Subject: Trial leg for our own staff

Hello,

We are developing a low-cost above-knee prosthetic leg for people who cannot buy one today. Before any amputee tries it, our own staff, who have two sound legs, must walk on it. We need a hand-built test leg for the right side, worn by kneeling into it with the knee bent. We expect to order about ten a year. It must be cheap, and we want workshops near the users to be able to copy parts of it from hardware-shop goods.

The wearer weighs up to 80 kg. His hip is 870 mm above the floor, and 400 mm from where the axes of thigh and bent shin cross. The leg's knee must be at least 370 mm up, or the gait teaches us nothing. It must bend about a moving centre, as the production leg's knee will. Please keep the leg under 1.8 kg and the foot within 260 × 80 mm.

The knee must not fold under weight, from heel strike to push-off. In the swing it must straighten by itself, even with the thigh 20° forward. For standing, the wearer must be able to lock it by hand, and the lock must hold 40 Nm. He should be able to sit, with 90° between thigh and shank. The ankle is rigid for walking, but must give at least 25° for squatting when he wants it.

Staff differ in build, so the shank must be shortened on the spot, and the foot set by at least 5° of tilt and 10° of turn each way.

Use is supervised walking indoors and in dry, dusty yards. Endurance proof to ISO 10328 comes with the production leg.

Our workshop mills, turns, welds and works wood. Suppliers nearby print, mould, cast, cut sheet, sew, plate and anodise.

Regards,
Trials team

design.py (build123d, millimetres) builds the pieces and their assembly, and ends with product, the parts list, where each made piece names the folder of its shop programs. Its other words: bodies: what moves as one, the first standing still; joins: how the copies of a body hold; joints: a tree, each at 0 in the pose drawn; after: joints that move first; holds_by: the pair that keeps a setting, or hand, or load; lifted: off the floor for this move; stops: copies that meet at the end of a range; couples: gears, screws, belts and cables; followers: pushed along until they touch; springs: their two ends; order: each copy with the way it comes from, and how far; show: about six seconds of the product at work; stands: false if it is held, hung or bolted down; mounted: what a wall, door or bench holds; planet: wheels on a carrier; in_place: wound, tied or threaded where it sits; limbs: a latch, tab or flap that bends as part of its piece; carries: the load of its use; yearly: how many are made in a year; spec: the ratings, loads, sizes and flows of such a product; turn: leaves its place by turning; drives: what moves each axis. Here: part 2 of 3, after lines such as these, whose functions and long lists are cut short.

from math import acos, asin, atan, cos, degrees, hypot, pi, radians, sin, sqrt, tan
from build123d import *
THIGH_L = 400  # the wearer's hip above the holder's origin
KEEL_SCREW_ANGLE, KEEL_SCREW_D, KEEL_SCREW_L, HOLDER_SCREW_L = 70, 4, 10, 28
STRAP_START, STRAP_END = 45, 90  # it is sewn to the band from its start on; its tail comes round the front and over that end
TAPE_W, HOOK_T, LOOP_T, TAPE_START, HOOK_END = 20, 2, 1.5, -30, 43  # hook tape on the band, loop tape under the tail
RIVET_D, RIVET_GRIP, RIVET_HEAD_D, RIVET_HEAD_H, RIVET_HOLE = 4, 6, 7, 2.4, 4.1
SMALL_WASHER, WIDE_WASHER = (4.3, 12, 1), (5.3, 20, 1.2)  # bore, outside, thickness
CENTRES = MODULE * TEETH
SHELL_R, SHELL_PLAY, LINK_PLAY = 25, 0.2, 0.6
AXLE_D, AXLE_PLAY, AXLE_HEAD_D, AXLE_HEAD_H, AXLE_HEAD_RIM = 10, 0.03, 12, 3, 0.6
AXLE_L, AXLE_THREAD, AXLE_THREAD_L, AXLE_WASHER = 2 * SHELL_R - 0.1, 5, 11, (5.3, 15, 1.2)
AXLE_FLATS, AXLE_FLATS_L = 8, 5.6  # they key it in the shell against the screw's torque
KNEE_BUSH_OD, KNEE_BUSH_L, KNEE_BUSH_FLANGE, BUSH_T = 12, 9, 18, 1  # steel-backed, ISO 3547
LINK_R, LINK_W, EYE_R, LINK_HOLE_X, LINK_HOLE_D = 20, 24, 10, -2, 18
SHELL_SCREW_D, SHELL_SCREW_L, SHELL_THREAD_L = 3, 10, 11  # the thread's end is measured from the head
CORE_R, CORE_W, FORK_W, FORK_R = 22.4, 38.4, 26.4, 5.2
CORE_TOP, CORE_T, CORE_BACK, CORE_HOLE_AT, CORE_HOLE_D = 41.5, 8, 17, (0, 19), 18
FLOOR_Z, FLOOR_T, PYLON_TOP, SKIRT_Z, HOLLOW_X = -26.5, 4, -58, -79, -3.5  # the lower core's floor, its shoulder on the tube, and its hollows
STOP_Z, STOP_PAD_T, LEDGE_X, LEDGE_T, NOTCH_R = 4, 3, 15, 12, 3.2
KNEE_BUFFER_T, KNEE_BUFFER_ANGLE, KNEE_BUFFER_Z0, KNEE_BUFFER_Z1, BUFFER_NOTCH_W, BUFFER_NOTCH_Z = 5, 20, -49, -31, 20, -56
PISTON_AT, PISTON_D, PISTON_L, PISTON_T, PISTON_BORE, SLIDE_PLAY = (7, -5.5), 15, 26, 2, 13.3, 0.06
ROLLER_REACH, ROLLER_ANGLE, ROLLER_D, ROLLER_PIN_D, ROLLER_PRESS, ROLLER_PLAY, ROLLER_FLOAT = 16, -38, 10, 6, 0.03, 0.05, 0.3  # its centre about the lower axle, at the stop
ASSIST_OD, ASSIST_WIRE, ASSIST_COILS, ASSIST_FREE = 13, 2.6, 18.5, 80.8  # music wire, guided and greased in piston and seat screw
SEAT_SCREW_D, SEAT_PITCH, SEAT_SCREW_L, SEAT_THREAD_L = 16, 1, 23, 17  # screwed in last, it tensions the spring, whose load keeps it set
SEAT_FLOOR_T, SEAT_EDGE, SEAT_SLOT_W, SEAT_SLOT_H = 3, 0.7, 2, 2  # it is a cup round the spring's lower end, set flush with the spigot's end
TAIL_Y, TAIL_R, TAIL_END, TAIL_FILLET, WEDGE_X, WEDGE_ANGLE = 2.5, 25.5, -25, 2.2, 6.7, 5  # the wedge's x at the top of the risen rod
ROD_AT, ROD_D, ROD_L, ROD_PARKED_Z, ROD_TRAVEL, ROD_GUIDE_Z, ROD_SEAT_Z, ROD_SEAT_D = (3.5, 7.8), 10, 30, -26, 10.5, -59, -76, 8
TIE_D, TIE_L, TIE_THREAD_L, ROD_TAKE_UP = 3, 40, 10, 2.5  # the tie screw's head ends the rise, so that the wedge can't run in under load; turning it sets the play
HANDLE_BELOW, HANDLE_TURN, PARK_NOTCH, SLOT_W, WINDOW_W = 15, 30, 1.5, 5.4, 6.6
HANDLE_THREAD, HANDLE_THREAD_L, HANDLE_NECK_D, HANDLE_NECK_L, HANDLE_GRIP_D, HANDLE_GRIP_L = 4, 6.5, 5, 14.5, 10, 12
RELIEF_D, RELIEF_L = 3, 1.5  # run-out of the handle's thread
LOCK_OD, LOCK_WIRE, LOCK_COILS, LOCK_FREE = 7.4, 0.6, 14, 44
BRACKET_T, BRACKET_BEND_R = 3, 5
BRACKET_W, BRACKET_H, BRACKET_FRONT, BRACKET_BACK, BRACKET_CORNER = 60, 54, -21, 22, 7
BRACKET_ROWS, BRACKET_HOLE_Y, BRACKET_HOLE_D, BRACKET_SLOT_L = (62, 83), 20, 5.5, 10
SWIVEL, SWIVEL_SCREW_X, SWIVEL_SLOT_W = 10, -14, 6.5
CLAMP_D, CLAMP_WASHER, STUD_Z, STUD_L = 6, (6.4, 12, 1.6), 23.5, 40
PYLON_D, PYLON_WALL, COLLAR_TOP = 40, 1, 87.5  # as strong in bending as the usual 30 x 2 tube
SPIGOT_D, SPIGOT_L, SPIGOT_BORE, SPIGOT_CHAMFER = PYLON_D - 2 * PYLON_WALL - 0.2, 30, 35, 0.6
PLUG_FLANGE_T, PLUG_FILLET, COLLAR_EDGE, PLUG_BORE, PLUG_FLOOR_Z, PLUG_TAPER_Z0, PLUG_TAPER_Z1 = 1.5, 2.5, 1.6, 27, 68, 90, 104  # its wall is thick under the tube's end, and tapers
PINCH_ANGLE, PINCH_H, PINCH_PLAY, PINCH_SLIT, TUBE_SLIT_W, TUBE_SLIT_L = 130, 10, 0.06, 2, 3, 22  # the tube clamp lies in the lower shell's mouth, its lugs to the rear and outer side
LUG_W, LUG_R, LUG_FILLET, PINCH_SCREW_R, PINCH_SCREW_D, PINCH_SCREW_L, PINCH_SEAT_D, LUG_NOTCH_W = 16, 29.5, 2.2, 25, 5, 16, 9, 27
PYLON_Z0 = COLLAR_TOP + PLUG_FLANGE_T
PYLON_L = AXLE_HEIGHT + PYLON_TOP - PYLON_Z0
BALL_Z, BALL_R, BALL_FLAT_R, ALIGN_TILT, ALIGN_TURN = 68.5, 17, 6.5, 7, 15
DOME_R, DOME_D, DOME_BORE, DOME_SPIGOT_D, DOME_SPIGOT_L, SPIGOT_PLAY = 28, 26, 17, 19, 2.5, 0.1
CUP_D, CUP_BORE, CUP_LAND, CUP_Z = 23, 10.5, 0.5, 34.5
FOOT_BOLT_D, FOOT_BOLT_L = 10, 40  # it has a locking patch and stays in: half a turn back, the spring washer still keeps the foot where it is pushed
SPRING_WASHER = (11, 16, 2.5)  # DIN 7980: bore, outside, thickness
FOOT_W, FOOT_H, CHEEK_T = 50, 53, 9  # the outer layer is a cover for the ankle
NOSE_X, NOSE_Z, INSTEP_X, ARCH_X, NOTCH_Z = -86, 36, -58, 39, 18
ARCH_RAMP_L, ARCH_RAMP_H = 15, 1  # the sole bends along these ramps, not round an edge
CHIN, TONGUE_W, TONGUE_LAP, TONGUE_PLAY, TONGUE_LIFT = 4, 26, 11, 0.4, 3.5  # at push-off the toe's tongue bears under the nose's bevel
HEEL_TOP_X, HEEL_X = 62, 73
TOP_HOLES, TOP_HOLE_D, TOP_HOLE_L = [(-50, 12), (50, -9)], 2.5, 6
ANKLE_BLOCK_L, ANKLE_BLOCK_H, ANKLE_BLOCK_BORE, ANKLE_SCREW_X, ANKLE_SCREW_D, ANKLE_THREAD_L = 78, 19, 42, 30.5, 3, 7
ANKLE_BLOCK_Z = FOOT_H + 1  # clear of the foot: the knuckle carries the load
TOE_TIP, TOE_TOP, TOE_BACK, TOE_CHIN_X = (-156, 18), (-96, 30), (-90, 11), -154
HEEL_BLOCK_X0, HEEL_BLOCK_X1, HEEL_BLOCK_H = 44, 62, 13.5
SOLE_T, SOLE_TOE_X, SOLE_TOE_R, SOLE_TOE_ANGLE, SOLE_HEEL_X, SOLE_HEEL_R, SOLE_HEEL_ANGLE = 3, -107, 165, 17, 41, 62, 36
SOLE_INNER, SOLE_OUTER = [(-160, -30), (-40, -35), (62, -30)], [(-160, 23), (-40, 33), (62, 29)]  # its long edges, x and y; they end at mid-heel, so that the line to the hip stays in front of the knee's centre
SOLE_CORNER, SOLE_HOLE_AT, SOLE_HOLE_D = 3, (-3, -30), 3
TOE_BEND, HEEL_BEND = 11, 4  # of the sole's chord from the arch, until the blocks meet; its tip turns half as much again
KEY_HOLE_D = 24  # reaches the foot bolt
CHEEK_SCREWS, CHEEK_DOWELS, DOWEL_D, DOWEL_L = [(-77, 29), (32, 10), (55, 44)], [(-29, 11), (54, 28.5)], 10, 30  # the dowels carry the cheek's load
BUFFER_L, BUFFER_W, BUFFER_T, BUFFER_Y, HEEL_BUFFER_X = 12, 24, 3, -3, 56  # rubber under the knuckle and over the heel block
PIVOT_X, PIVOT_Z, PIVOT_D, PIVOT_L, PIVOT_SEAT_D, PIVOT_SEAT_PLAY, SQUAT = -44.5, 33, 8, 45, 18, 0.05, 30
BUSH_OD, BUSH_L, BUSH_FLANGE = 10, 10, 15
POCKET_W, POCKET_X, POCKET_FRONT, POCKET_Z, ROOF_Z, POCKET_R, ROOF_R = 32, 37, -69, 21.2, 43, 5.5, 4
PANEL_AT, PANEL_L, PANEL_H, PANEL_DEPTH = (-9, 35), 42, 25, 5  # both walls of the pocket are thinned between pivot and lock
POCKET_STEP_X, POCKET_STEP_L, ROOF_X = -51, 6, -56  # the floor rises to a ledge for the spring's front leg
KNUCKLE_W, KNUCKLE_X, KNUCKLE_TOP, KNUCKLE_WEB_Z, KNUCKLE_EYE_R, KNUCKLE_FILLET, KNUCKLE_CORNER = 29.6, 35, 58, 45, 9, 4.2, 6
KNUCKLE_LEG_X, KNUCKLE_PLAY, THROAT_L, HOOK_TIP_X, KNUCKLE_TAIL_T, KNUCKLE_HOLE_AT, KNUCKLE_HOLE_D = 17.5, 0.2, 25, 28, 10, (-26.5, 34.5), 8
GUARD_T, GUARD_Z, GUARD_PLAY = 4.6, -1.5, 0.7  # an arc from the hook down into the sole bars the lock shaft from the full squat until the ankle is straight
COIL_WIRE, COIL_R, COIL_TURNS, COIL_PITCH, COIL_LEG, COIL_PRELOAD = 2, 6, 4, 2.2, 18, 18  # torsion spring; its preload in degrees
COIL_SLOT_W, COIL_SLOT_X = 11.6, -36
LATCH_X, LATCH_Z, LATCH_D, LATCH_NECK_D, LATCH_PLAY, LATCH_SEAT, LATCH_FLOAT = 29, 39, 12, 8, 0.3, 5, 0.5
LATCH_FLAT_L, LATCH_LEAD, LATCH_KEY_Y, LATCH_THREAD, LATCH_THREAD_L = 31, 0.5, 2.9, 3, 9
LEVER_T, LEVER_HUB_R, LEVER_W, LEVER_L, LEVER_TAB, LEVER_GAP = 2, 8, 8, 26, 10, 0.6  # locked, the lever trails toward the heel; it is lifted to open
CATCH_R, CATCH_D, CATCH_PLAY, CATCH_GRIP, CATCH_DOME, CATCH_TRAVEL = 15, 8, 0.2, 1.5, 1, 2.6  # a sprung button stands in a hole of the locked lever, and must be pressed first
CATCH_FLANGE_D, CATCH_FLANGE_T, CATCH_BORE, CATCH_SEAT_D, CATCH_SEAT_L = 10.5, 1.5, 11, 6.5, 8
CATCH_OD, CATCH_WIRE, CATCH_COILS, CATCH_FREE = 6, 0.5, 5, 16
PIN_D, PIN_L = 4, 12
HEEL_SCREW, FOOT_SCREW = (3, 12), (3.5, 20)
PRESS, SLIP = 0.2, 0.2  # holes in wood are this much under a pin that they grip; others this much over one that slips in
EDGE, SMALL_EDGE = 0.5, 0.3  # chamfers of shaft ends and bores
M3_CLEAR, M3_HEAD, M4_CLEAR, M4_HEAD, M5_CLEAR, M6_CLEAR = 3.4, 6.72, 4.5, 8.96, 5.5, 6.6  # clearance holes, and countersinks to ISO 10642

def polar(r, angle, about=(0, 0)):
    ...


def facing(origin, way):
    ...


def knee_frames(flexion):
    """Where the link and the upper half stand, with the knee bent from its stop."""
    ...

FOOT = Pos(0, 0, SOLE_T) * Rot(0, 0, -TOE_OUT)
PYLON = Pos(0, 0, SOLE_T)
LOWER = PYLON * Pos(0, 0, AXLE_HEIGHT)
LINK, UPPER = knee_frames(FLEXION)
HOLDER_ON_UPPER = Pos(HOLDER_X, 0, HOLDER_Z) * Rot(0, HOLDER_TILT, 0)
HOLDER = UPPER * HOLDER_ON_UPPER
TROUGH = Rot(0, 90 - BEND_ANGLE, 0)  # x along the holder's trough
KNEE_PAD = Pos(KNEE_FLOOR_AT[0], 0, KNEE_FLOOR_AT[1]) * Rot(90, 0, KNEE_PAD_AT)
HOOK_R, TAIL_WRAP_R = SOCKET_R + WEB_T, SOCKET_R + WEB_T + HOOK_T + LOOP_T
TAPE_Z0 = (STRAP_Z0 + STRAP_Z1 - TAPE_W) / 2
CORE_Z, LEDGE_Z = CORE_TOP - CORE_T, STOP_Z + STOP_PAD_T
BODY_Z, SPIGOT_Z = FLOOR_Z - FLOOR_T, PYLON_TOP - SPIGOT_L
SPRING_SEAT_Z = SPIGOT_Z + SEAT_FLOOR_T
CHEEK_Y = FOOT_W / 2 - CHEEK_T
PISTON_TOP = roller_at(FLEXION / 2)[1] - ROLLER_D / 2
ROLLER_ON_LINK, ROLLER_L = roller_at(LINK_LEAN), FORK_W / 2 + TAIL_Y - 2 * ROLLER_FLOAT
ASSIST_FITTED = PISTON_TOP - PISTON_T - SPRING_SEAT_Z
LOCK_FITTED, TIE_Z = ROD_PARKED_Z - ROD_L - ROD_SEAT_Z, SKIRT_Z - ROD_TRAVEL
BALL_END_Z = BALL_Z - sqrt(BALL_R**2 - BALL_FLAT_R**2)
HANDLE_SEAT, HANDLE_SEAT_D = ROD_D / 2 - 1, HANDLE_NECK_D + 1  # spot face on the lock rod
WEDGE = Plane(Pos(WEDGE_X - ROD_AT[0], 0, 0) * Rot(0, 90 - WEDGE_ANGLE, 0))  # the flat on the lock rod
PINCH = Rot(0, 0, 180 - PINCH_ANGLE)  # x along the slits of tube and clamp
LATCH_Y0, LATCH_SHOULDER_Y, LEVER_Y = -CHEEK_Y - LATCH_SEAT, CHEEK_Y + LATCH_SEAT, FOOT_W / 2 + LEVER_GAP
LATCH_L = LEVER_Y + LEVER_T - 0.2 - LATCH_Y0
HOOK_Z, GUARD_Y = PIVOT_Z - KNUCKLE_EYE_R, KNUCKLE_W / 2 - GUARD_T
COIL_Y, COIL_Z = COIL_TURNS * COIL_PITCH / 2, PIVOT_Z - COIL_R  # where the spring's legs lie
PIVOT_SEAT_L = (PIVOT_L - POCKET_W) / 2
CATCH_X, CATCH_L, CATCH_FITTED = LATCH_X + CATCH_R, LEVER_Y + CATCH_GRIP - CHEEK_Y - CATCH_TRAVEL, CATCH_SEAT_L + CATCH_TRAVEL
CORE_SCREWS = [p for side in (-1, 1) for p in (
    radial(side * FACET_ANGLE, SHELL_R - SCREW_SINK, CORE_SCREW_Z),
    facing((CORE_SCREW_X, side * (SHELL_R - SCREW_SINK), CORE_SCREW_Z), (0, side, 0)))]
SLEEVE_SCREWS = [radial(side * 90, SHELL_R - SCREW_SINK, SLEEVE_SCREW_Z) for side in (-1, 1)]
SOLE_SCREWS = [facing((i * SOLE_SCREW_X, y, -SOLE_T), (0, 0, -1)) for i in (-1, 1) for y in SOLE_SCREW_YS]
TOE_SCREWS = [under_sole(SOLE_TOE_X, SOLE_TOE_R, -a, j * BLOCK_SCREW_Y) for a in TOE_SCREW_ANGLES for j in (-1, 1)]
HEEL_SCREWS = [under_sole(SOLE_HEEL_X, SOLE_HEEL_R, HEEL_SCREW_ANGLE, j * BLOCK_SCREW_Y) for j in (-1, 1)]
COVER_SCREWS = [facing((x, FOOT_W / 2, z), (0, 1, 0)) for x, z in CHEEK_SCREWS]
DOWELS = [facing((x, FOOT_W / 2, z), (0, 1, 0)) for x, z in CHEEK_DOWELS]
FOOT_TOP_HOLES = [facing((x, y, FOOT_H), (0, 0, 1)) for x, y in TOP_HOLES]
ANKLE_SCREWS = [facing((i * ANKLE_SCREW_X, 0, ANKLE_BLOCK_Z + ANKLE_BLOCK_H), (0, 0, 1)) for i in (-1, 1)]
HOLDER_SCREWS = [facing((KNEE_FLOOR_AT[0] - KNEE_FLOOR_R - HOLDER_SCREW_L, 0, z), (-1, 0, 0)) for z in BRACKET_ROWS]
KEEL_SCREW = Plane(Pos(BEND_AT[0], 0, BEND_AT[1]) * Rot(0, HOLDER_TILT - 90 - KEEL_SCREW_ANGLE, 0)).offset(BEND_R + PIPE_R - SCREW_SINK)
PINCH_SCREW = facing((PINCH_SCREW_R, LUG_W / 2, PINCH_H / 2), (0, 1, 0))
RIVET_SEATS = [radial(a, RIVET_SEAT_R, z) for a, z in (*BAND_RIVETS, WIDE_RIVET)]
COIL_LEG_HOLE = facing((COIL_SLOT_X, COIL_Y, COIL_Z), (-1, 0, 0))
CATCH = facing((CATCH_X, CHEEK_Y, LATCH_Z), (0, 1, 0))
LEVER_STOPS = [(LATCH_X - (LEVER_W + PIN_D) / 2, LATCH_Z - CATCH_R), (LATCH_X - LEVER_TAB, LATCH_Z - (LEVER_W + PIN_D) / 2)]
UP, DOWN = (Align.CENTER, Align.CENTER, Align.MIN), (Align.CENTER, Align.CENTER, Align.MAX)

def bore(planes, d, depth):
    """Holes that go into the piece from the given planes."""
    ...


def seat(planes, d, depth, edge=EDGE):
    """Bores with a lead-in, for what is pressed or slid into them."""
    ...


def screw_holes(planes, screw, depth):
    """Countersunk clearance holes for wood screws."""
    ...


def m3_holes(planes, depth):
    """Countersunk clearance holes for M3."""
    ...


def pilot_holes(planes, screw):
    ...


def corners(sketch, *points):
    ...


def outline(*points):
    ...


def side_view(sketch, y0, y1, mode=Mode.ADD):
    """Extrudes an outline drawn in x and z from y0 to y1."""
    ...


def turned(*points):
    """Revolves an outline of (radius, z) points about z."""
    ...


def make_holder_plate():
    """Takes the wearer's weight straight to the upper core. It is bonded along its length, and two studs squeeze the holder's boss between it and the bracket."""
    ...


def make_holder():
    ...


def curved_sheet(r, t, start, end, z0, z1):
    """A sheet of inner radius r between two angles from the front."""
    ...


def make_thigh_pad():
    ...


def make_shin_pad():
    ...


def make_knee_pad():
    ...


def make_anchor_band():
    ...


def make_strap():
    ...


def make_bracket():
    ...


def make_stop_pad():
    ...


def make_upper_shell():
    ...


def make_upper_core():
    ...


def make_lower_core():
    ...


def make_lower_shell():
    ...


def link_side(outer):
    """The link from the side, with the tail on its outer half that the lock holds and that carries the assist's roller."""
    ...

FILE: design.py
def make_knee_link():
    """Holds the two axles at their distance, and fills the gap between the shells as the kneecap."""
    with BuildPart() as link:
        side_view(link_side(outer=True), TAIL_Y, LINK_W / 2)
        side_view(link_side(outer=False), -LINK_W / 2, TAIL_Y)
        Cylinder(LINK_R, 4 * CENTRES, mode=Mode.INTERSECT)
        seat([facing((0, j * LINK_W / 2, z), (0, j, 0)) for z in (0, CENTRES) for j in (-1, 1)], KNEE_BUSH_OD, LINK_W, BUSH_T)  # H7 housings: the bushes are sold oversize
        seat([facing((ROLLER_ON_LINK[0], LINK_W / 2, ROLLER_ON_LINK[1]), (0, 1, 0))], ROLLER_PIN_D - ROLLER_PRESS, LINK_W)
        bore([facing((LINK_HOLE_X, LINK_W / 2, CENTRES / 2), (0, 1, 0))], LINK_HOLE_D, LINK_W)
    return link.part


def make_knee_axle():
    r, head = (AXLE_D - AXLE_PLAY) / 2, AXLE_HEAD_D / 2
    with BuildPart() as axle:
        with BuildSketch(Plane.XZ):
            with BuildLine():
                Polyline((0, AXLE_HEAD_H), (0, -AXLE_L), (r - EDGE, -AXLE_L), (r, EDGE - AXLE_L), (r, 0), (head, 0), (head, AXLE_HEAD_RIM))
                TangentArc((0, AXLE_HEAD_H), (head, AXLE_HEAD_RIM), tangent=(1, 0))
            make_face()
        revolve(axis=Axis.Z)
        with Locations(*[(0, j * (AXLE_FLATS + AXLE_D) / 2, -AXLE_L) for j in (-1, 1)]):
            Box(AXLE_D, AXLE_D, AXLE_FLATS_L, align=UP, mode=Mode.SUBTRACT)
        bore([facing((0, 0, -AXLE_L), (0, 0, -1))], AXLE_THREAD, AXLE_THREAD_L)
    return axle.part


def plunger(d, length):
    """A chamfered pin that hangs from z = 0, with the play that it slides with."""
    with BuildPart() as part:
        Cylinder((d - SLIDE_PLAY) / 2, length, align=DOWN)
        chamfer(part.edges().filter_by(GeomType.CIRCLE), SMALL_EDGE)
    return part.part


def make_assist_piston():
    with BuildPart() as piston:
        add(plunger(PISTON_D, PISTON_L))
        bore([facing((0, 0, -PISTON_L), (0, 0, -1))], PISTON_BORE, PISTON_L - PISTON_T)
    return piston.part


def make_seat_screw():
    with BuildPart() as screw:
        Cylinder(SEAT_SCREW_D / 2, SEAT_SCREW_L, align=DOWN)
        chamfer(screw.edges().filter_by(GeomType.CIRCLE), SEAT_EDGE)
        seat([facing((0, 0, -SEAT_SCREW_L), (0, 0, -1))], PISTON_BORE, SEAT_SCREW_L - SEAT_FLOOR_T, SMALL_EDGE)
        Box(2 * SEAT_SCREW_D, SEAT_SLOT_W, SEAT_SLOT_H, align=DOWN, mode=Mode.SUBTRACT)
    return screw.part


def ring(bore_d, outside_d, height):
    with BuildPart() as part:
        with BuildSketch():
            Circle(outside_d / 2)
            Circle(bore_d / 2, mode=Mode.SUBTRACT)
        extrude(amount=height)
    return part.part


def make_assist_roller():
    return ring(ROLLER_PIN_D + ROLLER_PLAY, ROLLER_D, ROLLER_L)


def make_knee_buffer():
    return curved_sheet(PYLON_D / 2, KNEE_BUFFER_T, -KNEE_BUFFER_ANGLE, KNEE_BUFFER_ANGLE, KNEE_BUFFER_Z0, KNEE_BUFFER_Z1)


def make_assist_spring():
    return ring(ASSIST_OD - 2 * ASSIST_WIRE, ASSIST_OD, ASSIST_FITTED)


def make_lock_spring():
    return ring(LOCK_OD - 2 * LOCK_WIRE, LOCK_OD, LOCK_FITTED)


def make_lock_rod():
    with BuildPart() as rod:
        add(plunger(ROD_D, ROD_L))
        split(bisect_by=WEDGE, keep=Keep.BOTTOM)
        spot = facing((0, HANDLE_SEAT, -HANDLE_BELOW), (0, 1, 0))
        bore([spot.offset(1)], HANDLE_SEAT_D, 1)
        bore([spot], HANDLE_THREAD, ROD_D)
        bore([facing((0, 0, -ROD_L), (0, 0, -1))], TIE_D, TIE_THREAD_L)
    return rod.part


def make_lock_handle():
    tip, neck, grip, top = HANDLE_THREAD / 2, HANDLE_NECK_D / 2, HANDLE_GRIP_D / 2, HANDLE_NECK_L + HANDLE_GRIP_L
    with BuildPart() as handle:
        turned((0, -HANDLE_THREAD_L), (tip - EDGE, -HANDLE_THREAD_L), (tip, EDGE - HANDLE_THREAD_L), (tip, -RELIEF_L), (RELIEF_D / 2, -RELIEF_L), (RELIEF_D / 2, 0), (neck, 0),
               (neck, HANDLE_NECK_L), (grip - EDGE, HANDLE_NECK_L), (grip, HANDLE_NECK_L + EDGE), (grip, top - EDGE), (grip - EDGE, top), (0, top))
    return handle.part


# ---- Shank
def make_pylon_collar():
    length = COLLAR_TOP - BALL_Z
    with BuildPart() as collar:
        add(ring(2 * BALL_R + SLIP, PYLON_D, length))
        with Locations((0, 0, length)):  # clears the plug's fillet
            Cone(BALL_R + SLIP / 2, BALL_R + SLIP / 2 + COLLAR_EDGE, COLLAR_EDGE, align=DOWN, mode=Mode.SUBTRACT)
    return collar.part


def make_pylon():
    with BuildPart() as pylon:
        with Locations((0, 0, PYLON_Z0)):
            add(ring(PYLON_D - 2 * PYLON_WALL, PYLON_D, PYLON_L))
        with BuildSketch(Plane.YZ):  # slit under the clamp
            with Locations((0, PYLON_Z0 + PYLON_L)):
                SlotOverall(2 * TUBE_SLIT_L, TUBE_SLIT_W, rotation=90)
        extrude(amount=PYLON_D, mode=Mode.SUBTRACT)
    return pylon.part


def clamp_plan():
    with BuildSketch() as plan:
        Circle(CORE_R)
        Rectangle(LUG_R, LUG_W, align=(Align.MIN, Align.CENTER))
        fillet(plan.vertices().group_by(Axis.X)[-2], LUG_FILLET)
    return plan.sketch


def make_tube_clamp():
    with BuildPart() as clamp:
        extrude(clamp_plan(), PINCH_H)
        Hole((PYLON_D + PINCH_PLAY) / 2)
        Box(LUG_R, PINCH_SLIT, 2 * PINCH_H, align=(Align.MIN, Align.CENTER, Align.CENTER), mode=Mode.SUBTRACT)
        bore([PINCH_SCREW.offset(LUG_W)], PINCH_SEAT_D, LUG_W)
        bore([PINCH_SCREW], M5_CLEAR, LUG_W / 2)
        bore([PINCH_SCREW], PINCH_SCREW_D, LUG_W)
    return clamp.part


def make_ankle_plug():
    top, r = PYLON_Z0 + SPIGOT_L, SPIGOT_D / 2
    with BuildSketch() as section:
        with BuildLine():
            Polyline((BALL_R, BALL_Z), (BALL_R, COLLAR_TOP), (PYLON_D / 2, COLLAR_TOP), (PYLON_D / 2, PYLON_Z0), (r, PYLON_Z0), (r, top - SPIGOT_CHAMFER), (r - SPIGOT_CHAMFER, top),
                     (SPIGOT_BORE / 2, top), (SPIGOT_BORE / 2, PLUG_TAPER_Z1), (PLUG_BORE / 2, PLUG_TAPER_Z0), (PLUG_BORE / 2, PLUG_FLOOR_Z), (0, PLUG_FLOOR_Z), (0, BALL_END_Z), (BALL_FLAT_R, BALL_END_Z))
            TangentArc((BALL_R, BALL_Z), (BALL_FLAT_R, BALL_END_Z), tangent=(0, -1))
        make_face()
        fillet(corners(section, (BALL_R, COLLAR_TOP), (PLUG_BORE / 2, PLUG_FLOOR_Z)), PLUG_FILLET)
    with BuildPart() as plug:
        revolve(Plane.XZ * section.sketch, Axis.Z)
        bore([Plane.XY.offset(PLUG_FLOOR_Z)], FOOT_BOLT_D, PLUG_FLOOR_Z)
    return plug.part


def dome_z(r):
    return BALL_Z - sqrt(DOME_R**2 - r**2)


def make_convex_washer():
    bore_r, r, spigot, top = DOME_BORE / 2, DOME_D / 2, (DOME_SPIGOT_D - SPIGOT_PLAY) / 2, KNUCKLE_WEB_Z + DOME_SPIGOT_L
    with BuildPart() as washer:
        with BuildSketch(Plane.XZ):
            with BuildLine():
                Polyline((bore_r, dome_z(bore_r)), (bore_r, top), (spigot - SMALL_EDGE, top), (spigot, top - SMALL_EDGE), (spigot, KNUCKLE_WEB_Z), (r, KNUCKLE_WEB_Z), (r, dome_z(r)))
                ThreePointArc(*[(x, dome_z(x)) for x in (r, (r + bore_r) / 2, bore_r)])
            make_face()
        revolve(axis=Axis.Z)
    return washer.part


def make_cup_washer():
    bore_r, r, lip = CUP_BORE / 2, CUP_D / 2, CUP_D / 2 - CUP_LAND
    with BuildPart() as washer:
        with BuildSketch(Plane.XZ):
            with BuildLine():
                Polyline((bore_r, dome_z(bore_r)), (bore_r, CUP_Z), (r, CUP_Z), (r, dome_z(lip)), (lip, dome_z(lip)))
                ThreePointArc(*[(x, dome_z(x)) for x in (lip, (r + bore_r) / 2, bore_r)])
            make_face()
        revolve(axis=Axis.Z)
    return washer.part


# ---- Ankle and foot
def guard_edges(play=0, end=GUARD_Z):
    """Front and back of the arc below the hook, each from its lower end up to the pivot's height."""
    radii = (hypot(KNUCKLE_LEG_X - PIVOT_X, KNUCKLE_EYE_R) - play, HOOK_TIP_X - PIVOT_X + play)
    return [[polar(r, share * degrees(asin((end - PIVOT_Z) / r)), (PIVOT_X, PIVOT_Z)) for share in (1, 0.5, 0)] for r in radii]


def knuckle_outline(guard=False):
    def squatting(x, z):  # a place about the pivot with the ankle bent, carried back to the upright ankle
        return polar(hypot(x, z), 90 - degrees(atan(x / z)) - SQUAT, (PIVOT_X, PIVOT_Z))

    roof = -POCKET_X - PIVOT_X
    eye, throat, stop = squatting(0, KNUCKLE_EYE_R), squatting(roof, KNUCKLE_EYE_R), squatting(roof, THROAT_L)
    jaw = LATCH_D / 2 - LATCH_PLAY / 2 + 0.05
    hook, toe = (HOOK_TIP_X, LATCH_Z - sqrt(jaw**2 - (LATCH_X - HOOK_TIP_X) ** 2)), (KNUCKLE_LEG_X, HOOK_Z)
    tail = KNUCKLE_TOP - KNUCKLE_TAIL_T
    front, back = guard_edges()
    with BuildSketch() as side:
        with BuildLine():
            Polyline(eye, throat, stop, (-KNUCKLE_X, FOOT_H + 0.5), (-KNUCKLE_X, KNUCKLE_TOP), (KNUCKLE_X, KNUCKLE_TOP), (KNUCKLE_X, tail), (LATCH_X - jaw, tail), (LATCH_X - jaw, LATCH_Z))
            TangentArc((LATCH_X - jaw, LATCH_Z), hook, tangent=(0, -1))  # the hook cradles the lock shaft
            if guard:
                ThreePointArc(hook, back[1], back[0])
                Line(back[0], front[0])
                ThreePointArc(front[0], front[1], toe)
            else:
                Polyline(hook, (HOOK_TIP_X - 1, HOOK_Z), toe)
            Polyline(toe, (KNUCKLE_LEG_X, KNUCKLE_WEB_Z), (-KNUCKLE_LEG_X, KNUCKLE_WEB_Z), (-KNUCKLE_LEG_X, PIVOT_Z), (-KNUCKLE_LEG_X - KNUCKLE_EYE_R, HOOK_Z), (PIVOT_X, HOOK_Z))
            TangentArc((PIVOT_X, HOOK_Z), eye, tangent=(-1, 0))
        make_face()
        fillet(corners(side, throat, stop, (LATCH_X - jaw, tail), (KNUCKLE_LEG_X, KNUCKLE_WEB_Z), (-KNUCKLE_LEG_X, KNUCKLE_WEB_Z)), KNUCKLE_FILLET)
    return side.sketch


def knuckle_plan(play=0):
    with BuildSketch() as plan:
        RectangleRounded(2 * (KNUCKLE_X + play), KNUCKLE_W + 2 * play, KNUCKLE_CORNER + play)
    return plan.sketch


def make_ankle_knuckle():
    with BuildPart() as knuckle:
        side_view(knuckle_outline(), -KNUCKLE_W / 2, GUARD_Y)
        side_view(knuckle_outline(guard=True), GUARD_Y, KNUCKLE_W / 2)
        with Locations((COIL_SLOT_X, 0, PIVOT_Z)):  # room for the spring between the bushes
            Box(2 * KNUCKLE_EYE_R, COIL_SLOT_W, 2 * KNUCKLE_EYE_R, align=(Align.MAX, Align.CENTER, Align.CENTER), mode=Mode.SUBTRACT)
        bore([COIL_LEG_HOLE], COIL_WIRE + SLIP, COIL_LEG)
        bore([facing((KNUCKLE_HOLE_AT[0], KNUCKLE_W / 2, KNUCKLE_HOLE_AT[1]), (0, 1, 0))], KNUCKLE_HOLE_D, KNUCKLE_W)
        with BuildSketch(Plane.XY.offset(KNUCKLE_WEB_Z)):
            Rectangle(4 * KNUCKLE_X, 2 * KNUCKLE_W)
            add(knuckle_plan(), mode=Mode.SUBTRACT)
        extrude(amount=KNUCKLE_TOP - KNUCKLE_WEB_Z, mode=Mode.SUBTRACT)
        with Locations((0, 0, BALL_Z)):
            Sphere(BALL_R, mode=Mode.SUBTRACT)
        bore([Plane.XY.offset(KNUCKLE_TOP)], DOME_SPIGOT_D, KNUCKLE_TOP - KNUCKLE_WEB_Z)
        seat([facing((PIVOT_X, j * KNUCKLE_W / 2, PIVOT_Z), (0, j, 0)) for j in (-1, 1)], BUSH_OD, KNUCKLE_W)  # H7 housing: the bushes are sold oversize
        bore(ANKLE_SCREWS, ANKLE_SCREW_D, ANKLE_BLOCK_Z + ANKLE_BLOCK_H - KNUCKLE_TOP + ANKLE_THREAD_L)
    return knuckle.part


def make_ankle_spring():
    """Turns on the ankle axle; one leg sits in the knuckle, the other presses on a ledge in the foot."""
    with BuildPart() as spring:
        with Locations(Plane.XZ):
            Cylinder(COIL_R + COIL_WIRE / 2, 2 * COIL_Y + COIL_WIRE)
            Hole(COIL_R - COIL_WIRE / 2)
        with Locations(*[facing((0, j * COIL_Y, -COIL_R), (j, 0, 0)) for j in (-1, 1)]):
            Cylinder(COIL_WIRE / 2, COIL_LEG, align=UP)
    return spring.part


def make_axle_seat():
    """Spreads the ankle axle's load on the wood."""
    with BuildPart() as axle_seat:
        Cylinder(PIVOT_SEAT_D / 2, PIVOT_SEAT_L, align=DOWN)
        chamfer(axle_seat.edges().sort_by(Axis.Z)[0], SMALL_EDGE)
        seat([Plane.XY], PIVOT_D + PIVOT_SEAT_PLAY, PIVOT_SEAT_L)
    return axle_seat.part


def make_ankle_block():
    with BuildPart() as block:
        with Locations((0, 0, ANKLE_BLOCK_Z)):
            Box(ANKLE_BLOCK_L, FOOT_W, ANKLE_BLOCK_H, align=UP)
        Hole(ANKLE_BLOCK_BORE / 2)
        extrude(Plane.XY.offset(ANKLE_BLOCK_Z) * knuckle_plan(KNUCKLE_PLAY), KNUCKLE_TOP - ANKLE_BLOCK_Z, mode=Mode.SUBTRACT)
        m3_holes(ANKLE_SCREWS, ANKLE_BLOCK_H)
    return block.part

def foot_outline():
    flat = ARCH_X - ARCH_RAMP_L
    return outline((-ARCH_X, ARCH_RAMP_H), (-flat, 0), (flat, 0), (ARCH_X, ARCH_RAMP_H), (ARCH_X, NOTCH_Z), (HEEL_X, NOTCH_Z), (HEEL_TOP_X, FOOT_H), (INSTEP_X, FOOT_H),
                   (NOSE_X, NOSE_Z), (NOSE_X, NOTCH_Z + CHIN), (NOSE_X + CHIN, NOTCH_Z), (-ARCH_X, NOTCH_Z))


def ankle_pocket(top=FOOT_H):
    ledge = COIL_Z - COIL_WIRE / 2
    front = [(ROOF_X, ROOF_Z), (POCKET_FRONT, (ledge + ROOF_Z) / 2), (POCKET_FRONT, ledge)]
    floor = [(POCKET_STEP_X, POCKET_Z), (POCKET_X, POCKET_Z)]
    with BuildSketch() as pocket:
        add(outline((-POCKET_X, top), (-POCKET_X, ROOF_Z), *front, (POCKET_STEP_X - POCKET_STEP_L, ledge), *floor, (POCKET_X, top)))
        fillet(corners(pocket, *front, *floor), POCKET_R)
        fillet(corners(pocket, (-POCKET_X, ROOF_Z)), ROOF_R)
    return pocket.sketch


def wall_panel():
    with BuildSketch() as panel:
        with Locations(PANEL_AT):
            RectangleRounded(PANEL_L, PANEL_H, POCKET_R)
    return panel.sketch


def guard_slot(play=GUARD_PLAY):
    with BuildSketch() as slot:
        with BuildLine():
            front, back = [ThreePointArc(*points) for points in guard_edges(play, end=-3 * SOLE_T)]
            Line(front @ 0, back @ 0)
            Line(front @ 1, back @ 1)
        make_face()
    return slot.sketch


def make_foot_block():
    with BuildPart() as block:
        side_view(foot_outline(), -FOOT_W / 2, CHEEK_Y)
        side_view(ankle_pocket(), -POCKET_W / 2, CHEEK_Y, Mode.SUBTRACT)
        side_view(wall_panel(), -POCKET_W / 2 - PANEL_DEPTH, 0, Mode.SUBTRACT)
        side_view(guard_slot(), GUARD_Y - GUARD_PLAY, CHEEK_Y, Mode.SUBTRACT)
        bore([facing((PIVOT_X, 0, PIVOT_Z), (0, 1, 0))], PIVOT_SEAT_D + SLIP / 2, PIVOT_L / 2)
        bore([facing((LATCH_X, 0, LATCH_Z), (0, 1, 0))], LATCH_D, LATCH_FLOAT - LATCH_Y0)
        bore([CATCH], CATCH_SEAT_D, CATCH_SEAT_L)
        bore([Plane.XY.offset(POCKET_Z)], KEY_HOLE_D, POCKET_Z)
        bore(DOWELS, DOWEL_D, DOWEL_L + 1)
        bore(FOOT_TOP_HOLES, TOP_HOLE_D, TOP_HOLE_L)
        pilot_holes(SOLE_SCREWS + COVER_SCREWS, FOOT_SCREW)
    return block.part


def make_foot_cheek():
    with BuildPart() as cheek:
        side_view(foot_outline(), CHEEK_Y, FOOT_W / 2)
        side_view(wall_panel(), CHEEK_Y, CHEEK_Y + PANEL_DEPTH, Mode.SUBTRACT)
        bore([facing((PIVOT_X, CHEEK_Y, PIVOT_Z), (0, -1, 0))], PIVOT_SEAT_D + SLIP / 2, PIVOT_SEAT_L)
        seat([facing((LATCH_X, CHEEK_Y, LATCH_Z), (0, -1, 0))], LATCH_D, LATCH_SEAT)
        bore([facing((LATCH_X, 0, LATCH_Z), (0, -1, 0))], LATCH_NECK_D, FOOT_W / 2)
        bore([facing((x, 0, z), (0, -1, 0)) for x, z in LEVER_STOPS], PIN_D - PRESS, FOOT_W / 2)
        bore([CATCH.reverse()], CATCH_BORE, CATCH_FLANGE_T + CATCH_TRAVEL)
        bore([CATCH.reverse()], CATCH_D, CHEEK_T)
        bore(DOWELS, DOWEL_D, CHEEK_T)
        screw_holes(COVER_SCREWS, FOOT_SCREW, CHEEK_T)
    return cheek.part


def sole_z(x, x0, r):
    """Height of the sole's top on an upturned end."""
    return r - sqrt(r**2 - (x - x0) ** 2)


def toe_outline():
    tip = (TOE_CHIN_X, sole_z(TOE_CHIN_X, SOLE_TOE_X, SOLE_TOE_R))
    with BuildSketch() as side:
        with BuildLine():
            Polyline(tip, TOE_TIP, TOE_TOP, TOE_BACK, (SOLE_TOE_X, 0))
            TangentArc((SOLE_TOE_X, 0), tip, tangent=(-1, 0))
        make_face()
    return side.sketch


def tongue_outline():
    """The toe's middle from the side, with the tongue that fits under the nose once the sole has bent."""
    def at_rest(x, z):
        root = Vector(-ARCH_X, -SOLE_T / 2)
        return tuple(root + (Vector(x, z) - root).rotate(Axis.Z, TOE_BEND))[:2]

    level = NOTCH_Z - TONGUE_PLAY
    tip, knee, inside = at_rest(NOSE_X + TONGUE_LAP, level), at_rest(NOSE_X + CHIN + TONGUE_PLAY, level), at_rest(NOSE_X - CHIN, NOTCH_Z + 2 * CHIN)
    with BuildSketch() as side:
        add(toe_outline())
        add(outline((SOLE_TOE_X, 0), (tip[0], TONGUE_LIFT), tip, knee, inside))
    return side.sketch


def make_toe_block():
    tongue = tongue_outline()
    with BuildPart() as block:
        side_view(toe_outline(), -FOOT_W / 2, FOOT_W / 2)
        side_view(tongue, -TONGUE_W / 2, TONGUE_W / 2)
        pilot_holes(TOE_SCREWS, FOOT_SCREW)
    return block.part


def heel_outline():
    under = [(x, sole_z(x, SOLE_HEEL_X, SOLE_HEEL_R)) for x in (HEEL_BLOCK_X0, (HEEL_BLOCK_X0 + HEEL_BLOCK_X1) / 2, HEEL_BLOCK_X1)]
    with BuildSketch() as side:
        with BuildLine():
            ThreePointArc(*under)
            Polyline(under[-1], (HEEL_BLOCK_X1, HEEL_BLOCK_H), (HEEL_BLOCK_X0, HEEL_BLOCK_H), under[0])
        make_face()
    return side.sketch


def make_heel_block():
    with BuildPart() as block:
        side_view(heel_outline(), -FOOT_W / 2, FOOT_W / 2)
        pilot_holes(HEEL_SCREWS, HEEL_SCREW)
    return block.part


def sole_opening():
    """For the foot bolt's key, and beside it for the guard's end."""
    with BuildSketch() as opening:
        Circle(KEY_HOLE_D / 2)
        with Locations((0, GUARD_Y + GUARD_T / 2)):
            RectangleRounded(guard_edges(2 * GUARD_PLAY, end=0)[1][0][0], GUARD_T + 2 * GUARD_PLAY, 1, align=(Align.MIN, Align.CENTER))
    return opening.sketch


def make_sole():
    """One polypropylene leaf that is the hinge and the spring of both toe and heel; at their stops it is strained by under 0.9 %."""
    with BuildSketch() as side:
        with BuildLine():
            ends = []
            for t in (0, SOLE_T):
                toe = CenterArc((SOLE_TOE_X, SOLE_TOE_R), SOLE_TOE_R + t, -90, -SOLE_TOE_ANGLE)
                heel = CenterArc((SOLE_HEEL_X, SOLE_HEEL_R), SOLE_HEEL_R + t, -90, SOLE_HEEL_ANGLE)
                Line((SOLE_TOE_X, -t), (SOLE_HEEL_X, -t))
                ends.append((toe @ 1, heel @ 1))
            for top, bottom in zip(*ends):
                Line(top, bottom)
        make_face()
    with BuildPart() as sole:
        side_view(side.sketch, -FOOT_W, FOOT_W)
        with BuildSketch():
            with BuildLine():
                left, right = ThreePointArc(*SOLE_INNER), ThreePointArc(*SOLE_OUTER)
                Line(left @ 0, right @ 0)
                Line(left @ 1, right @ 1)
            make_face()
        extrude(amount=FOOT_H, both=True, mode=Mode.INTERSECT)
        fillet([e for e in sole.edges() if e.length < 1.1 * SOLE_T and not SOLE_TOE_X - 1 < e.center().X < SOLE_HEEL_X + 1], SOLE_CORNER)
        extrude(sole_opening(), -SOLE_T, mode=Mode.SUBTRACT)
        with Locations(SOLE_HOLE_AT):
            Hole(SOLE_HOLE_D / 2)
        screw_holes(SOLE_SCREWS + TOE_SCREWS, FOOT_SCREW, SOLE_T + 1)
        screw_holes(HEEL_SCREWS, HEEL_SCREW, SOLE_T + 1)
    return sole.part


def make_buffer():
    with BuildPart() as buffer:
        with BuildSketch():
            RectangleRounded(BUFFER_L, BUFFER_W, 1)
        extrude(amount=BUFFER_T)
    return buffer.part


def make_lock_shaft():
    """Half round in the middle: with its round side down it holds the knuckle's hook, a quarter turn lets the hook pass."""
    r, neck, shoulder = (LATCH_D - LATCH_PLAY) / 2, (LATCH_NECK_D - LATCH_PLAY) / 2, LATCH_SHOULDER_Y - LATCH_Y0
    with BuildPart() as shaft:
        turned((0, 0), (r, 0), (r, shoulder), (neck, shoulder), (neck, LATCH_L - SMALL_EDGE), (neck - SMALL_EDGE, LATCH_L), (0, LATCH_L))
        with Locations((0, 0, -LATCH_Y0)):
            Box(LATCH_D, LATCH_D, LATCH_FLAT_L, align=(Align.CENTER, Align.MIN, Align.CENTER), mode=Mode.SUBTRACT)
        with Locations((r - LATCH_LEAD, 0, -LATCH_Y0)):  # its leading edge is eased, and draws the hook down on the buffer
            Box(LATCH_D, LATCH_D, LATCH_FLAT_L, align=(Align.MIN, Align.CENTER, Align.CENTER), mode=Mode.SUBTRACT)
        with Locations((0, LATCH_KEY_Y, LEVER_Y - LATCH_Y0)):  # flat that drives the lever
            Box(LATCH_D, LATCH_D, LEVER_T, align=(Align.CENTER, Align.MIN, Align.MIN), mode=Mode.SUBTRACT)
        bore([Plane.XY.offset(LATCH_L)], LATCH_THREAD, LATCH_THREAD_L)
    return shaft.part


def make_lock_lever():
    with BuildPart() as lever:
        with BuildSketch():
            Circle(CATCH_R + LEVER_W / 4)  # this quadrant keeps the button down while the lever is open
            Rectangle(LEVER_L, LEVER_L, align=(Align.MAX, Align.MAX), mode=Mode.INTERSECT)
            with Locations((0, 0), (-CATCH_R, 0)):
                Circle(LEVER_HUB_R)
            with Locations((-LEVER_L / 2, 0)):
                SlotCenterToCenter(LEVER_L, LEVER_W)
            with Locations((0, (LEVER_TAB - CATCH_R) / 2)):  # its ends meet the stop pins
                SlotCenterToCenter(LEVER_TAB + CATCH_R, LEVER_W, rotation=90)
            with Locations((-CATCH_R, 0)):
                Circle((CATCH_D + CATCH_PLAY) / 2, mode=Mode.SUBTRACT)
            with BuildSketch(mode=Mode.SUBTRACT):
                Circle(LATCH_NECK_D / 2 - 0.05)
                split(bisect_by=Plane.XZ.offset(-LATCH_KEY_Y - 0.1))
        extrude(amount=LEVER_T)
    return lever.part


def make_catch_button():
    r, flange = (CATCH_D - CATCH_PLAY) / 2, CATCH_FLANGE_D / 2
    with BuildPart() as button:
        with BuildSketch(Plane.XZ):
            with BuildLine():
                Polyline((0, CATCH_L + CATCH_DOME), (0, 0), (flange, 0), (flange, CATCH_FLANGE_T), (r, CATCH_FLANGE_T), (r, CATCH_L))
                TangentArc((0, CATCH_L + CATCH_DOME), (r, CATCH_L), tangent=(1, 0))
            make_face()
        revolve(axis=Axis.Z)
    return button.part


def make_catch_spring():
    return ring(CATCH_OD - 2 * CATCH_WIRE, CATCH_OD, CATCH_FITTED)


# ---- Bought parts
def wood_screw(d, length):
    with BuildPart() as screw:
        turned((0, 0), (d, 0), (d / 2, -d / 2), (d / 2, 1.2 * d - length), (0.04 * d, -length), (0, -length))
        with BuildSketch():  # cross recess
            Rectangle(1.1 * d, 0.22 * d)
            Rectangle(0.22 * d, 1.1 * d)
        extrude(amount=-0.3 * d, mode=Mode.SUBTRACT)
    return screw.part


def hex_socket(z, across, depth):
    with BuildSketch(Plane.XY.offset(z)) as socket:
        RegularPolygon(across / 2, 6, major_radius=False)
    extrude(socket.sketch, -depth, mode=Mode.SUBTRACT)


def shank(d, length):
    return [(d / 2, 0.1 * d - length), (0.4 * d, -length), (0, -length)]


def countersunk_screw(d, length, key):
    with BuildPart() as screw:
        turned((0, 0), (1.12 * d, 0), (d / 2, -0.62 * d), *shank(d, length))
        hex_socket(0, key, 0.4 * d)
    return screw.part


def cap_screw(d, length, head, key):
    with BuildPart() as screw:
        turned((0, d), (head / 2 - 0.1 * d, d), (head / 2, 0.9 * d), (head / 2, 0), (d / 2, 0), *shank(d, length))
        hex_socket(d, key, 0.55 * d)
    return screw.part


def button_screw(d, length, head, key):
    head, height = head / 2, 0.55 * d
    with BuildPart() as screw:
        with BuildSketch(Plane.XZ):
            with BuildLine():
                Polyline((head, 0.08 * d), (head, 0), (d / 2, 0), *shank(d, length), (0, height), (0.38 * d, height))
                RadiusArc((0.38 * d, height), (head, 0.08 * d), d)
            make_face()
        revolve(axis=Axis.Z)
        hex_socket(height, key, 0.35 * d)
    return screw.part


def dowel_pin(d, length):
    with BuildPart() as pin:
        Cylinder(d / 2, length, align=UP)
        chamfer(pin.edges().filter_by(GeomType.CIRCLE), 0.1 * d)
    return pin.part


def make_heel_screw():
    return wood_screw(*HEEL_SCREW)


def make_foot_screw():
    return wood_screw(*FOOT_SCREW)


def stud(d, length):
    with BuildPart() as rod:
        Cylinder(d / 2, length, align=DOWN)
        chamfer(rod.edges().filter_by(GeomType.CIRCLE), 0.1 * d)
    return rod.part


def make_holder_screw():
    return stud(CLAMP_D, HOLDER_SCREW_L)


def make_keel_screw():
    return countersunk_screw(KEEL_SCREW_D, KEEL_SCREW_L, 2.5)


def make_ankle_screw():
    return countersunk_screw(ANKLE_SCREW_D, 20, 2)


def make_shell_screw():
    return countersunk_screw(SHELL_SCREW_D, SHELL_SCREW_L, 2)


def make_axle_screw():
    return button_screw(AXLE_THREAD, 10, 9.5, 3)


def make_lever_screw():
    return button_screw(LATCH_THREAD, 8, 5.7, 2)


def make_swivel_screw():
    return button_screw(CLAMP_D, 12, 10.5, 4)


def make_swivel_stud():
    return stud(CLAMP_D, STUD_L)


def make_tie_screw():
    return cap_screw(TIE_D, TIE_L, 5.5, 2.5)


def make_clamp_screw():
    return cap_screw(PINCH_SCREW_D, PINCH_SCREW_L, 8.5, 4)


def make_foot_bolt():
    return cap_screw(FOOT_BOLT_D, FOOT_BOLT_L, 16, 8)


def make_wood_dowel():
    with BuildPart() as dowel:
        Cylinder(DOWEL_D / 2, DOWEL_L, align=DOWN)
        chamfer(dowel.edges().filter_by(GeomType.CIRCLE), 1)
    return dowel.part


def make_hook_tape():
    return curved_sheet(HOOK_R, HOOK_T, TAPE_START, HOOK_END, TAPE_Z0, TAPE_Z0 + TAPE_W)


def make_loop_tape():
    return curved_sheet(HOOK_R + HOOK_T, LOOP_T, TAPE_START, STRAP_END, TAPE_Z0, TAPE_Z0 + TAPE_W)


def make_lock_nut():
    with BuildPart() as nut:
        turned((3, 0), (5, 0), (6, 0.8), (6, 4.4), (5, 5.2), (4.7, 5.2), (4.7, 6.3), (4, 7), (3, 7))
        with BuildSketch():
            RegularPolygon(5, 6, major_radius=False)
        extrude(amount=7, mode=Mode.INTERSECT)
    return nut.part


def make_rivet():
    with BuildPart() as rivet:
        with BuildSketch(Plane.XZ):
            with BuildLine():
                head, top, bottom = RIVET_HEAD_D / 2, (0, RIVET_HEAD_H), (0, -RIVET_GRIP - RIVET_HEAD_H)
                Polyline((head, 0), (RIVET_D / 2, 0), (RIVET_D / 2, -RIVET_GRIP), (head, -RIVET_GRIP))
                TangentArc(top, (head, 0), tangent=(1, 0))
                TangentArc(bottom, (head, -RIVET_GRIP), tangent=(1, 0))
                Line(top, bottom)
            make_face()
        revolve(axis=Axis.Z)
    return rivet.part


def flanged_bush(bore_d, outside_d, length, flange_d):
    low, r, out = BUSH_T - length, bore_d / 2, outside_d / 2
    with BuildPart() as bush:
        turned((r, low), (out - 0.3, low), (out, low + 0.7), (out, 0), (flange_d / 2, 0), (flange_d / 2, BUSH_T), (r + 0.3, BUSH_T), (r, BUSH_T - 0.3))
    return bush.part


def make_bush():
    return flanged_bush(PIVOT_D, BUSH_OD, BUSH_L, BUSH_FLANGE)


def make_knee_bush():
    return flanged_bush(AXLE_D, KNEE_BUSH_OD, KNEE_BUSH_L, KNEE_BUSH_FLANGE)


def make_roller_pin():
    return dowel_pin(ROLLER_PIN_D, LINK_W)


def make_stop_pin():
    return dowel_pin(PIN_D, PIN_L)


def make_ankle_axle():
    return dowel_pin(PIVOT_D, PIVOT_L)


def make_band_washer():
    return ring(*SMALL_WASHER)


def make_wide_washer():
    return ring(*WIDE_WASHER)


def make_axle_washer():
    return ring(*AXLE_WASHER)


def make_lever_washer():
    return ring(3.2, 9, 0.8)


def make_spring_washer():
    with BuildPart() as washer:
        add(ring(*SPRING_WASHER))
        with Locations(Location((SPRING_WASHER[1] / 2, 0, SPRING_WASHER[2] / 2), (30, 0, 0))):  # the slanting split
            Box(SPRING_WASHER[1] / 2, 0.4, 4 * SPRING_WASHER[2], mode=Mode.SUBTRACT)
    return washer.part


def make_swivel_washer():
    return ring(*CLAMP_WASHER)


def across(x, y, z, way=1):
    """A part whose z axis points to the outer side, or with way = -1 to the inner side."""
    return Plane((x, y, z), (-1, 0, 0), (0, way, 0)).location


def point(place, *p):
    return [round(v, 3) for v in (place * Pos(*p)).position]


def way(place, *v):
    return [round(c, 5) for c in (place * Pos(*v)).position - place.position]


def copies(name, first, last):
    return [f"{name}-{k}" for k in range(first, last + 1)]


ROD = LOWER * Pos(*ROD_AT, ROD_PARKED_Z) * Rot(0, 0, -HANDLE_TURN)
LATCH = FOOT * across(LATCH_X, 0, LATCH_Z)
TUBE_CLAMP = LOWER * PINCH * Pos(0, 0, PYLON_TOP - PINCH_H)

if __name__ == "__main__":
    shell_screw, foot_screw, heel_screw, holder_screw, ankle_screw = make_shell_screw(), make_foot_screw(), make_heel_screw(), make_holder_screw(), make_ankle_screw()
    lock_nut, rivet, band_washer, bush, stop_pin, wood_dowel = make_lock_nut(), make_rivet(), make_band_washer(), make_bush(), make_stop_pin(), make_wood_dowel()
    knee_axle, axle_washer, axle_screw, stop_pad, buffer, axle_seat = make_knee_axle(), make_axle_washer(), make_axle_screw(), make_stop_pad(), make_buffer(), make_axle_seat()
    knee_bush = make_knee_bush()
    assembly = Compound(children=[
        HOLDER * make_holder(),  # Holder-1
        HOLDER * make_thigh_pad(),  # Thigh pad-1
        HOLDER * TROUGH * Rot(0, 90, 0) * Rot(0, 0, 180) * make_shin_pad(),  # Shin pad-1
        HOLDER * make_anchor_band(),  # Anchor band-1
        HOLDER * make_strap(),  # Strap-1
        HOLDER * make_hook_tape(),  # Hook tape-1
        HOLDER * make_loop_tape(),  # Loop tape-1
        *[HOLDER * p.offset(RIVET_GRIP).location * rivet for p in RIVET_SEATS],  # Rivet
        *[HOLDER * p.offset(RIVET_GRIP - SMALL_WASHER[2]).location * band_washer for p in RIVET_SEATS[:-1]],  # Band washer
        HOLDER * RIVET_SEATS[-1].offset(RIVET_GRIP - WIDE_WASHER[2]).location * make_wide_washer(),  # Wide washer-1
        UPPER * make_holder_plate(),  # Holder plate-1
        UPPER * KEEL_SCREW.location * make_keel_screw(),  # Keel screw-1
        UPPER * KNEE_PAD * make_knee_pad(),  # Knee pad-1
        UPPER * make_bracket(),  # Bracket-1
        *[UPPER * p.location * holder_screw for p in HOLDER_SCREWS],  # Holder screw
        *[UPPER * facing((BRACKET_BACK - BRACKET_T, 0, z), (-1, 0, 0)).location * lock_nut for z in BRACKET_ROWS],  # Lock nut
        UPPER * Pos(0, 0, CORE_TOP + BRACKET_T) * Rot(0, 0, 90) * lock_nut,  # Lock nut-3
        UPPER * Pos(0, 0, STUD_Z + STUD_L) * make_swivel_stud(),  # Swivel stud-1
        UPPER * Pos(SWIVEL_SCREW_X, 0, CORE_TOP + BRACKET_T) * make_swivel_washer(),  # Swivel washer-1
        UPPER * Pos(SWIVEL_SCREW_X, 0, CORE_TOP + BRACKET_T + CLAMP_WASHER[2]) * make_swivel_screw(),  # Swivel screw-1
        UPPER * make_upper_core(),  # Upper core-1
        UPPER * make_upper_shell(),  # Upper shell-1
        *[UPPER * p.location * shell_screw for p in CORE_SCREWS],  # Shell screw
        LINK * make_knee_link(),  # Knee link-1
        *[LINK * across(0, j * LINK_W / 2, z, j) * knee_bush for z in (0, CENTRES) for j in (-1, 1)],  # Knee bush
        LINK * across(ROLLER_ON_LINK[0], -LINK_W / 2, ROLLER_ON_LINK[1]) * make_roller_pin(),  # Roller pin-1
        LINK * across(ROLLER_ON_LINK[0], TAIL_Y - ROLLER_FLOAT, ROLLER_ON_LINK[1], -1) * make_assist_roller(),  # Assist roller-1
        *[shell * across(0, -SHELL_R, 0, -1) * knee_axle for shell in (UPPER, LOWER)],  # Knee axle
        *[shell * across(0, SHELL_R, 0) * axle_washer for shell in (UPPER, LOWER)],  # Axle washer
        *[shell * across(0, SHELL_R + AXLE_WASHER[2], 0) * axle_screw for shell in (UPPER, LOWER)],  # Axle screw
        LOWER * make_lower_core(),  # Lower core-1
        LOWER * make_lower_shell(),  # Lower shell-1
        UPPER * Pos(0, 0, STOP_Z) * stop_pad,  # Stop pad-1
        LOWER * Pos(0, 0, -LEDGE_Z) * stop_pad,  # Stop pad-2
        LOWER * Rot(0, 0, 180) * make_knee_buffer(),  # Knee buffer-1
        LOWER * Pos(*PISTON_AT, PISTON_TOP) * make_assist_piston(),  # Assist piston-1
        LOWER * Pos(*PISTON_AT, SPRING_SEAT_Z) * make_assist_spring(),  # Assist spring-1
        LOWER * Pos(*PISTON_AT, SPIGOT_Z) * Rot(180, 0, 0) * make_seat_screw(),  # Seat screw-1
        ROD * make_lock_rod(),  # Lock rod-1
        ROD * across(0, HANDLE_SEAT, -HANDLE_BELOW) * make_lock_handle(),  # Lock handle-1
        LOWER * Pos(*ROD_AT, TIE_Z) * Rot(180, 0, 0) * make_tie_screw(),  # Tie screw-1
        LOWER * Pos(*ROD_AT, ROD_SEAT_Z) * make_lock_spring(),  # Lock spring-1
        *[LOWER * p.location * shell_screw for p in SLEEVE_SCREWS],  # Shell screw
        PYLON * PINCH * make_pylon(),  # Pylon-1
        TUBE_CLAMP * make_tube_clamp(),  # Tube clamp-1
        TUBE_CLAMP * PINCH_SCREW.location * make_clamp_screw(),  # Clamp screw-1
        PYLON * make_ankle_plug(),  # Ankle plug-1
        PYLON * Pos(0, 0, BALL_Z) * make_pylon_collar(),  # Pylon collar-1
        PYLON * Pos(0, 0, CUP_Z - SPRING_WASHER[2]) * Rot(180, 0, 0) * make_foot_bolt(),  # Foot bolt-1
        PYLON * Pos(0, 0, CUP_Z - SPRING_WASHER[2]) * make_spring_washer(),  # Spring washer-1
        PYLON * make_cup_washer(),  # Cup washer-1
        FOOT * make_convex_washer(),  # Convex washer-1
        FOOT * make_ankle_knuckle(),  # Ankle knuckle-1
        *[FOOT * across(PIVOT_X, j * KNUCKLE_W / 2, PIVOT_Z, j) * bush for j in (-1, 1)],  # Bush
        FOOT * Pos(PIVOT_X, 0, PIVOT_Z) * make_ankle_spring(),  # Ankle spring-1
        FOOT * make_ankle_block(),  # Ankle block-1
        *[FOOT * p.location * ankle_screw for p in ANKLE_SCREWS],  # Ankle screw
        FOOT * make_foot_block(),  # Foot block-1
        FOOT * make_foot_cheek(),  # Foot cheek-1
        *[FOOT * p.location * wood_dowel for p in DOWELS],  # Wood dowel
        *[FOOT * across(PIVOT_X, j * POCKET_W / 2, PIVOT_Z, -j) * axle_seat for j in (-1, 1)],  # Axle seat
        FOOT * across(PIVOT_X, -PIVOT_L / 2, PIVOT_Z) * make_ankle_axle(),  # Ankle axle-1
        *[FOOT * across(x, CHEEK_Y, z) * stop_pin for x, z in LEVER_STOPS],  # Stop pin
        FOOT * CATCH.offset(-CATCH_SEAT_L).location * make_catch_spring(),  # Catch spring-1
        FOOT * CATCH.offset(CATCH_TRAVEL).location * make_catch_button(),  # Catch button-1
        FOOT * Pos((KNUCKLE_LEG_X + HOOK_TIP_X) / 2, BUFFER_Y, POCKET_Z) * buffer,  # Buffer-1
        FOOT * Pos(HEEL_BUFFER_X, 0, NOTCH_Z - BUFFER_T) * buffer,  # Buffer-2
        LATCH * Pos(0, 0, LATCH_Y0) * make_lock_shaft(),  # Lock shaft-1
        LATCH * Pos(0, 0, LEVER_Y) * make_lock_lever(),  # Lock lever-1
        LATCH * Pos(0, 0, LEVER_Y + LEVER_T) * make_lever_washer(),  # Lever washer-1
        LATCH * Pos(0, 0, LEVER_Y + LEVER_T + 0.8) * make_lever_screw(),  # Lever screw-1
        FOOT * make_sole(),  # Sole-1
        FOOT * make_toe_block(),  # Toe block-1
        FOOT * make_heel_block(),  # Heel block-1

        *[FOOT * p.location * foot_screw for p in COVER_SCREWS + SOLE_SCREWS + TOE_SCREWS],  # Foot screw
        *[FOOT * p.location * heel_screw for p in HEEL_SCREWS],  # Heel screw
    ])


def made(name, material, finish, **more):
    return {name: {"folder": name.lower().replace(" ", "_"), "material": material, "finish": finish, **more}}


def thread(male, d, pitch, start, end):
    return [{"male": male, "d": d, "pitch": pitch, "from": list(start), "to": list(end)}]


def onto(names, place, v, travel, **more):
    """A step of the assembly: the copies come from direction v of that place."""
    return {"put": [names] if isinstance(names, str) else names, "from": way(place, *v), "travel": travel, **more}


def screwed(name, first, place, planes, travel):
    return [onto(f"{name}-{first + k}", place, p.z_dir, travel) for k, p in enumerate(planes)]


def step_on(name, x, z):
    at = point(FOOT, x, 0, z)
    return {"on": name, "newtons": WEARER, "at": at, "way": way(Pos(), *(Vector(point(LINK, 0, 0, CENTRES / 2)) - Vector(at)).normalized())}


def stop_moment(x, z):
    """N m that press the straight knee on its stop, with the wearer's weight on the line from a place under the foot to the hip."""
    link, upper = knee_frames(0)
    foot, centre, hip = Vector(point(FOOT, x, 0, z)), Vector(point(link, 0, 0, CENTRES / 2)), Vector(point(upper * HOLDER_ON_UPPER, 0, 0, THIGH_L))
    return round((foot - centre).cross((hip - foot).normalized()).Y * WEARER / 1000, 1)


PALE_WOOD, WEBBING, CORE_FINISH = "maple", "#d9c4ad fabric", "#c9b99c anodised"
QT_STEEL = "alloy steel 42CrMo4"  # bar as sold, quenched and tempered
WEARER = 800  # N
ON_TOE, ON_HEEL = (SOLE_TOE_X, 0), (HEEL_BLOCK_X1, sole_z(HEEL_BLOCK_X1, SOLE_HEEL_X, SOLE_HEEL_R))
X, Y, Z, NX, NY, NZ = (1, 0, 0), (0, 1, 0), (0, 0, 1), (-1, 0, 0), (0, -1, 0), (0, 0, -1)

product = {
    "name": "Low-cost prosthetic leg",
    "yearly": 10,
    "pieces": {
        **made("Holder", "PA12", "#bd5b3c paint"),
        **made("Thigh pad", "foam", "black foam"),
        **made("Shin pad", "foam", "black foam"),
        **made("Knee pad", "foam", "black foam"),
        **made("Anchor band", "fabric", WEBBING),
        **made("Strap", "fabric", WEBBING),
        **made("Holder plate", "aluminium 7075-T6", "aluminium"),
        **made("Bracket", "structural steel S355", "zinc steel"),
        **made("Upper shell", "PA12", "white plastic"),
        **made("Upper core", "aluminium 7075-T6", CORE_FINISH),
        **made("Knee link", "aluminium 6061-T6", "#dcc7a4 paint"),
        **made("Knee axle", QT_STEEL, "blackened steel"),
        **made("Lower core", "aluminium 7075-T6", CORE_FINISH, threads=thread(False, SEAT_SCREW_D, SEAT_PITCH, (*PISTON_AT, SKIRT_Z), (*PISTON_AT, SKIRT_Z + SEAT_THREAD_L))),
        **made("Lower shell", "PA12", "white plastic"),
        **made("Stop pad", "phenolic laminate", "#c8a878 plastic"),
        **made("Knee buffer", "rubber", "black rubber"),
        **made("Assist roller", "phosphor bronze", "bronze"),
        **made("Assist piston", QT_STEEL, "blackened steel"),
        **made("Seat screw", "aluminium 6061-T6", "aluminium", threads=thread(True, SEAT_SCREW_D, SEAT_PITCH, (0, 0, 0), (0, 0, -SEAT_SCREW_L))),
        **made("Assist spring", "spring steel", "spring steel"),
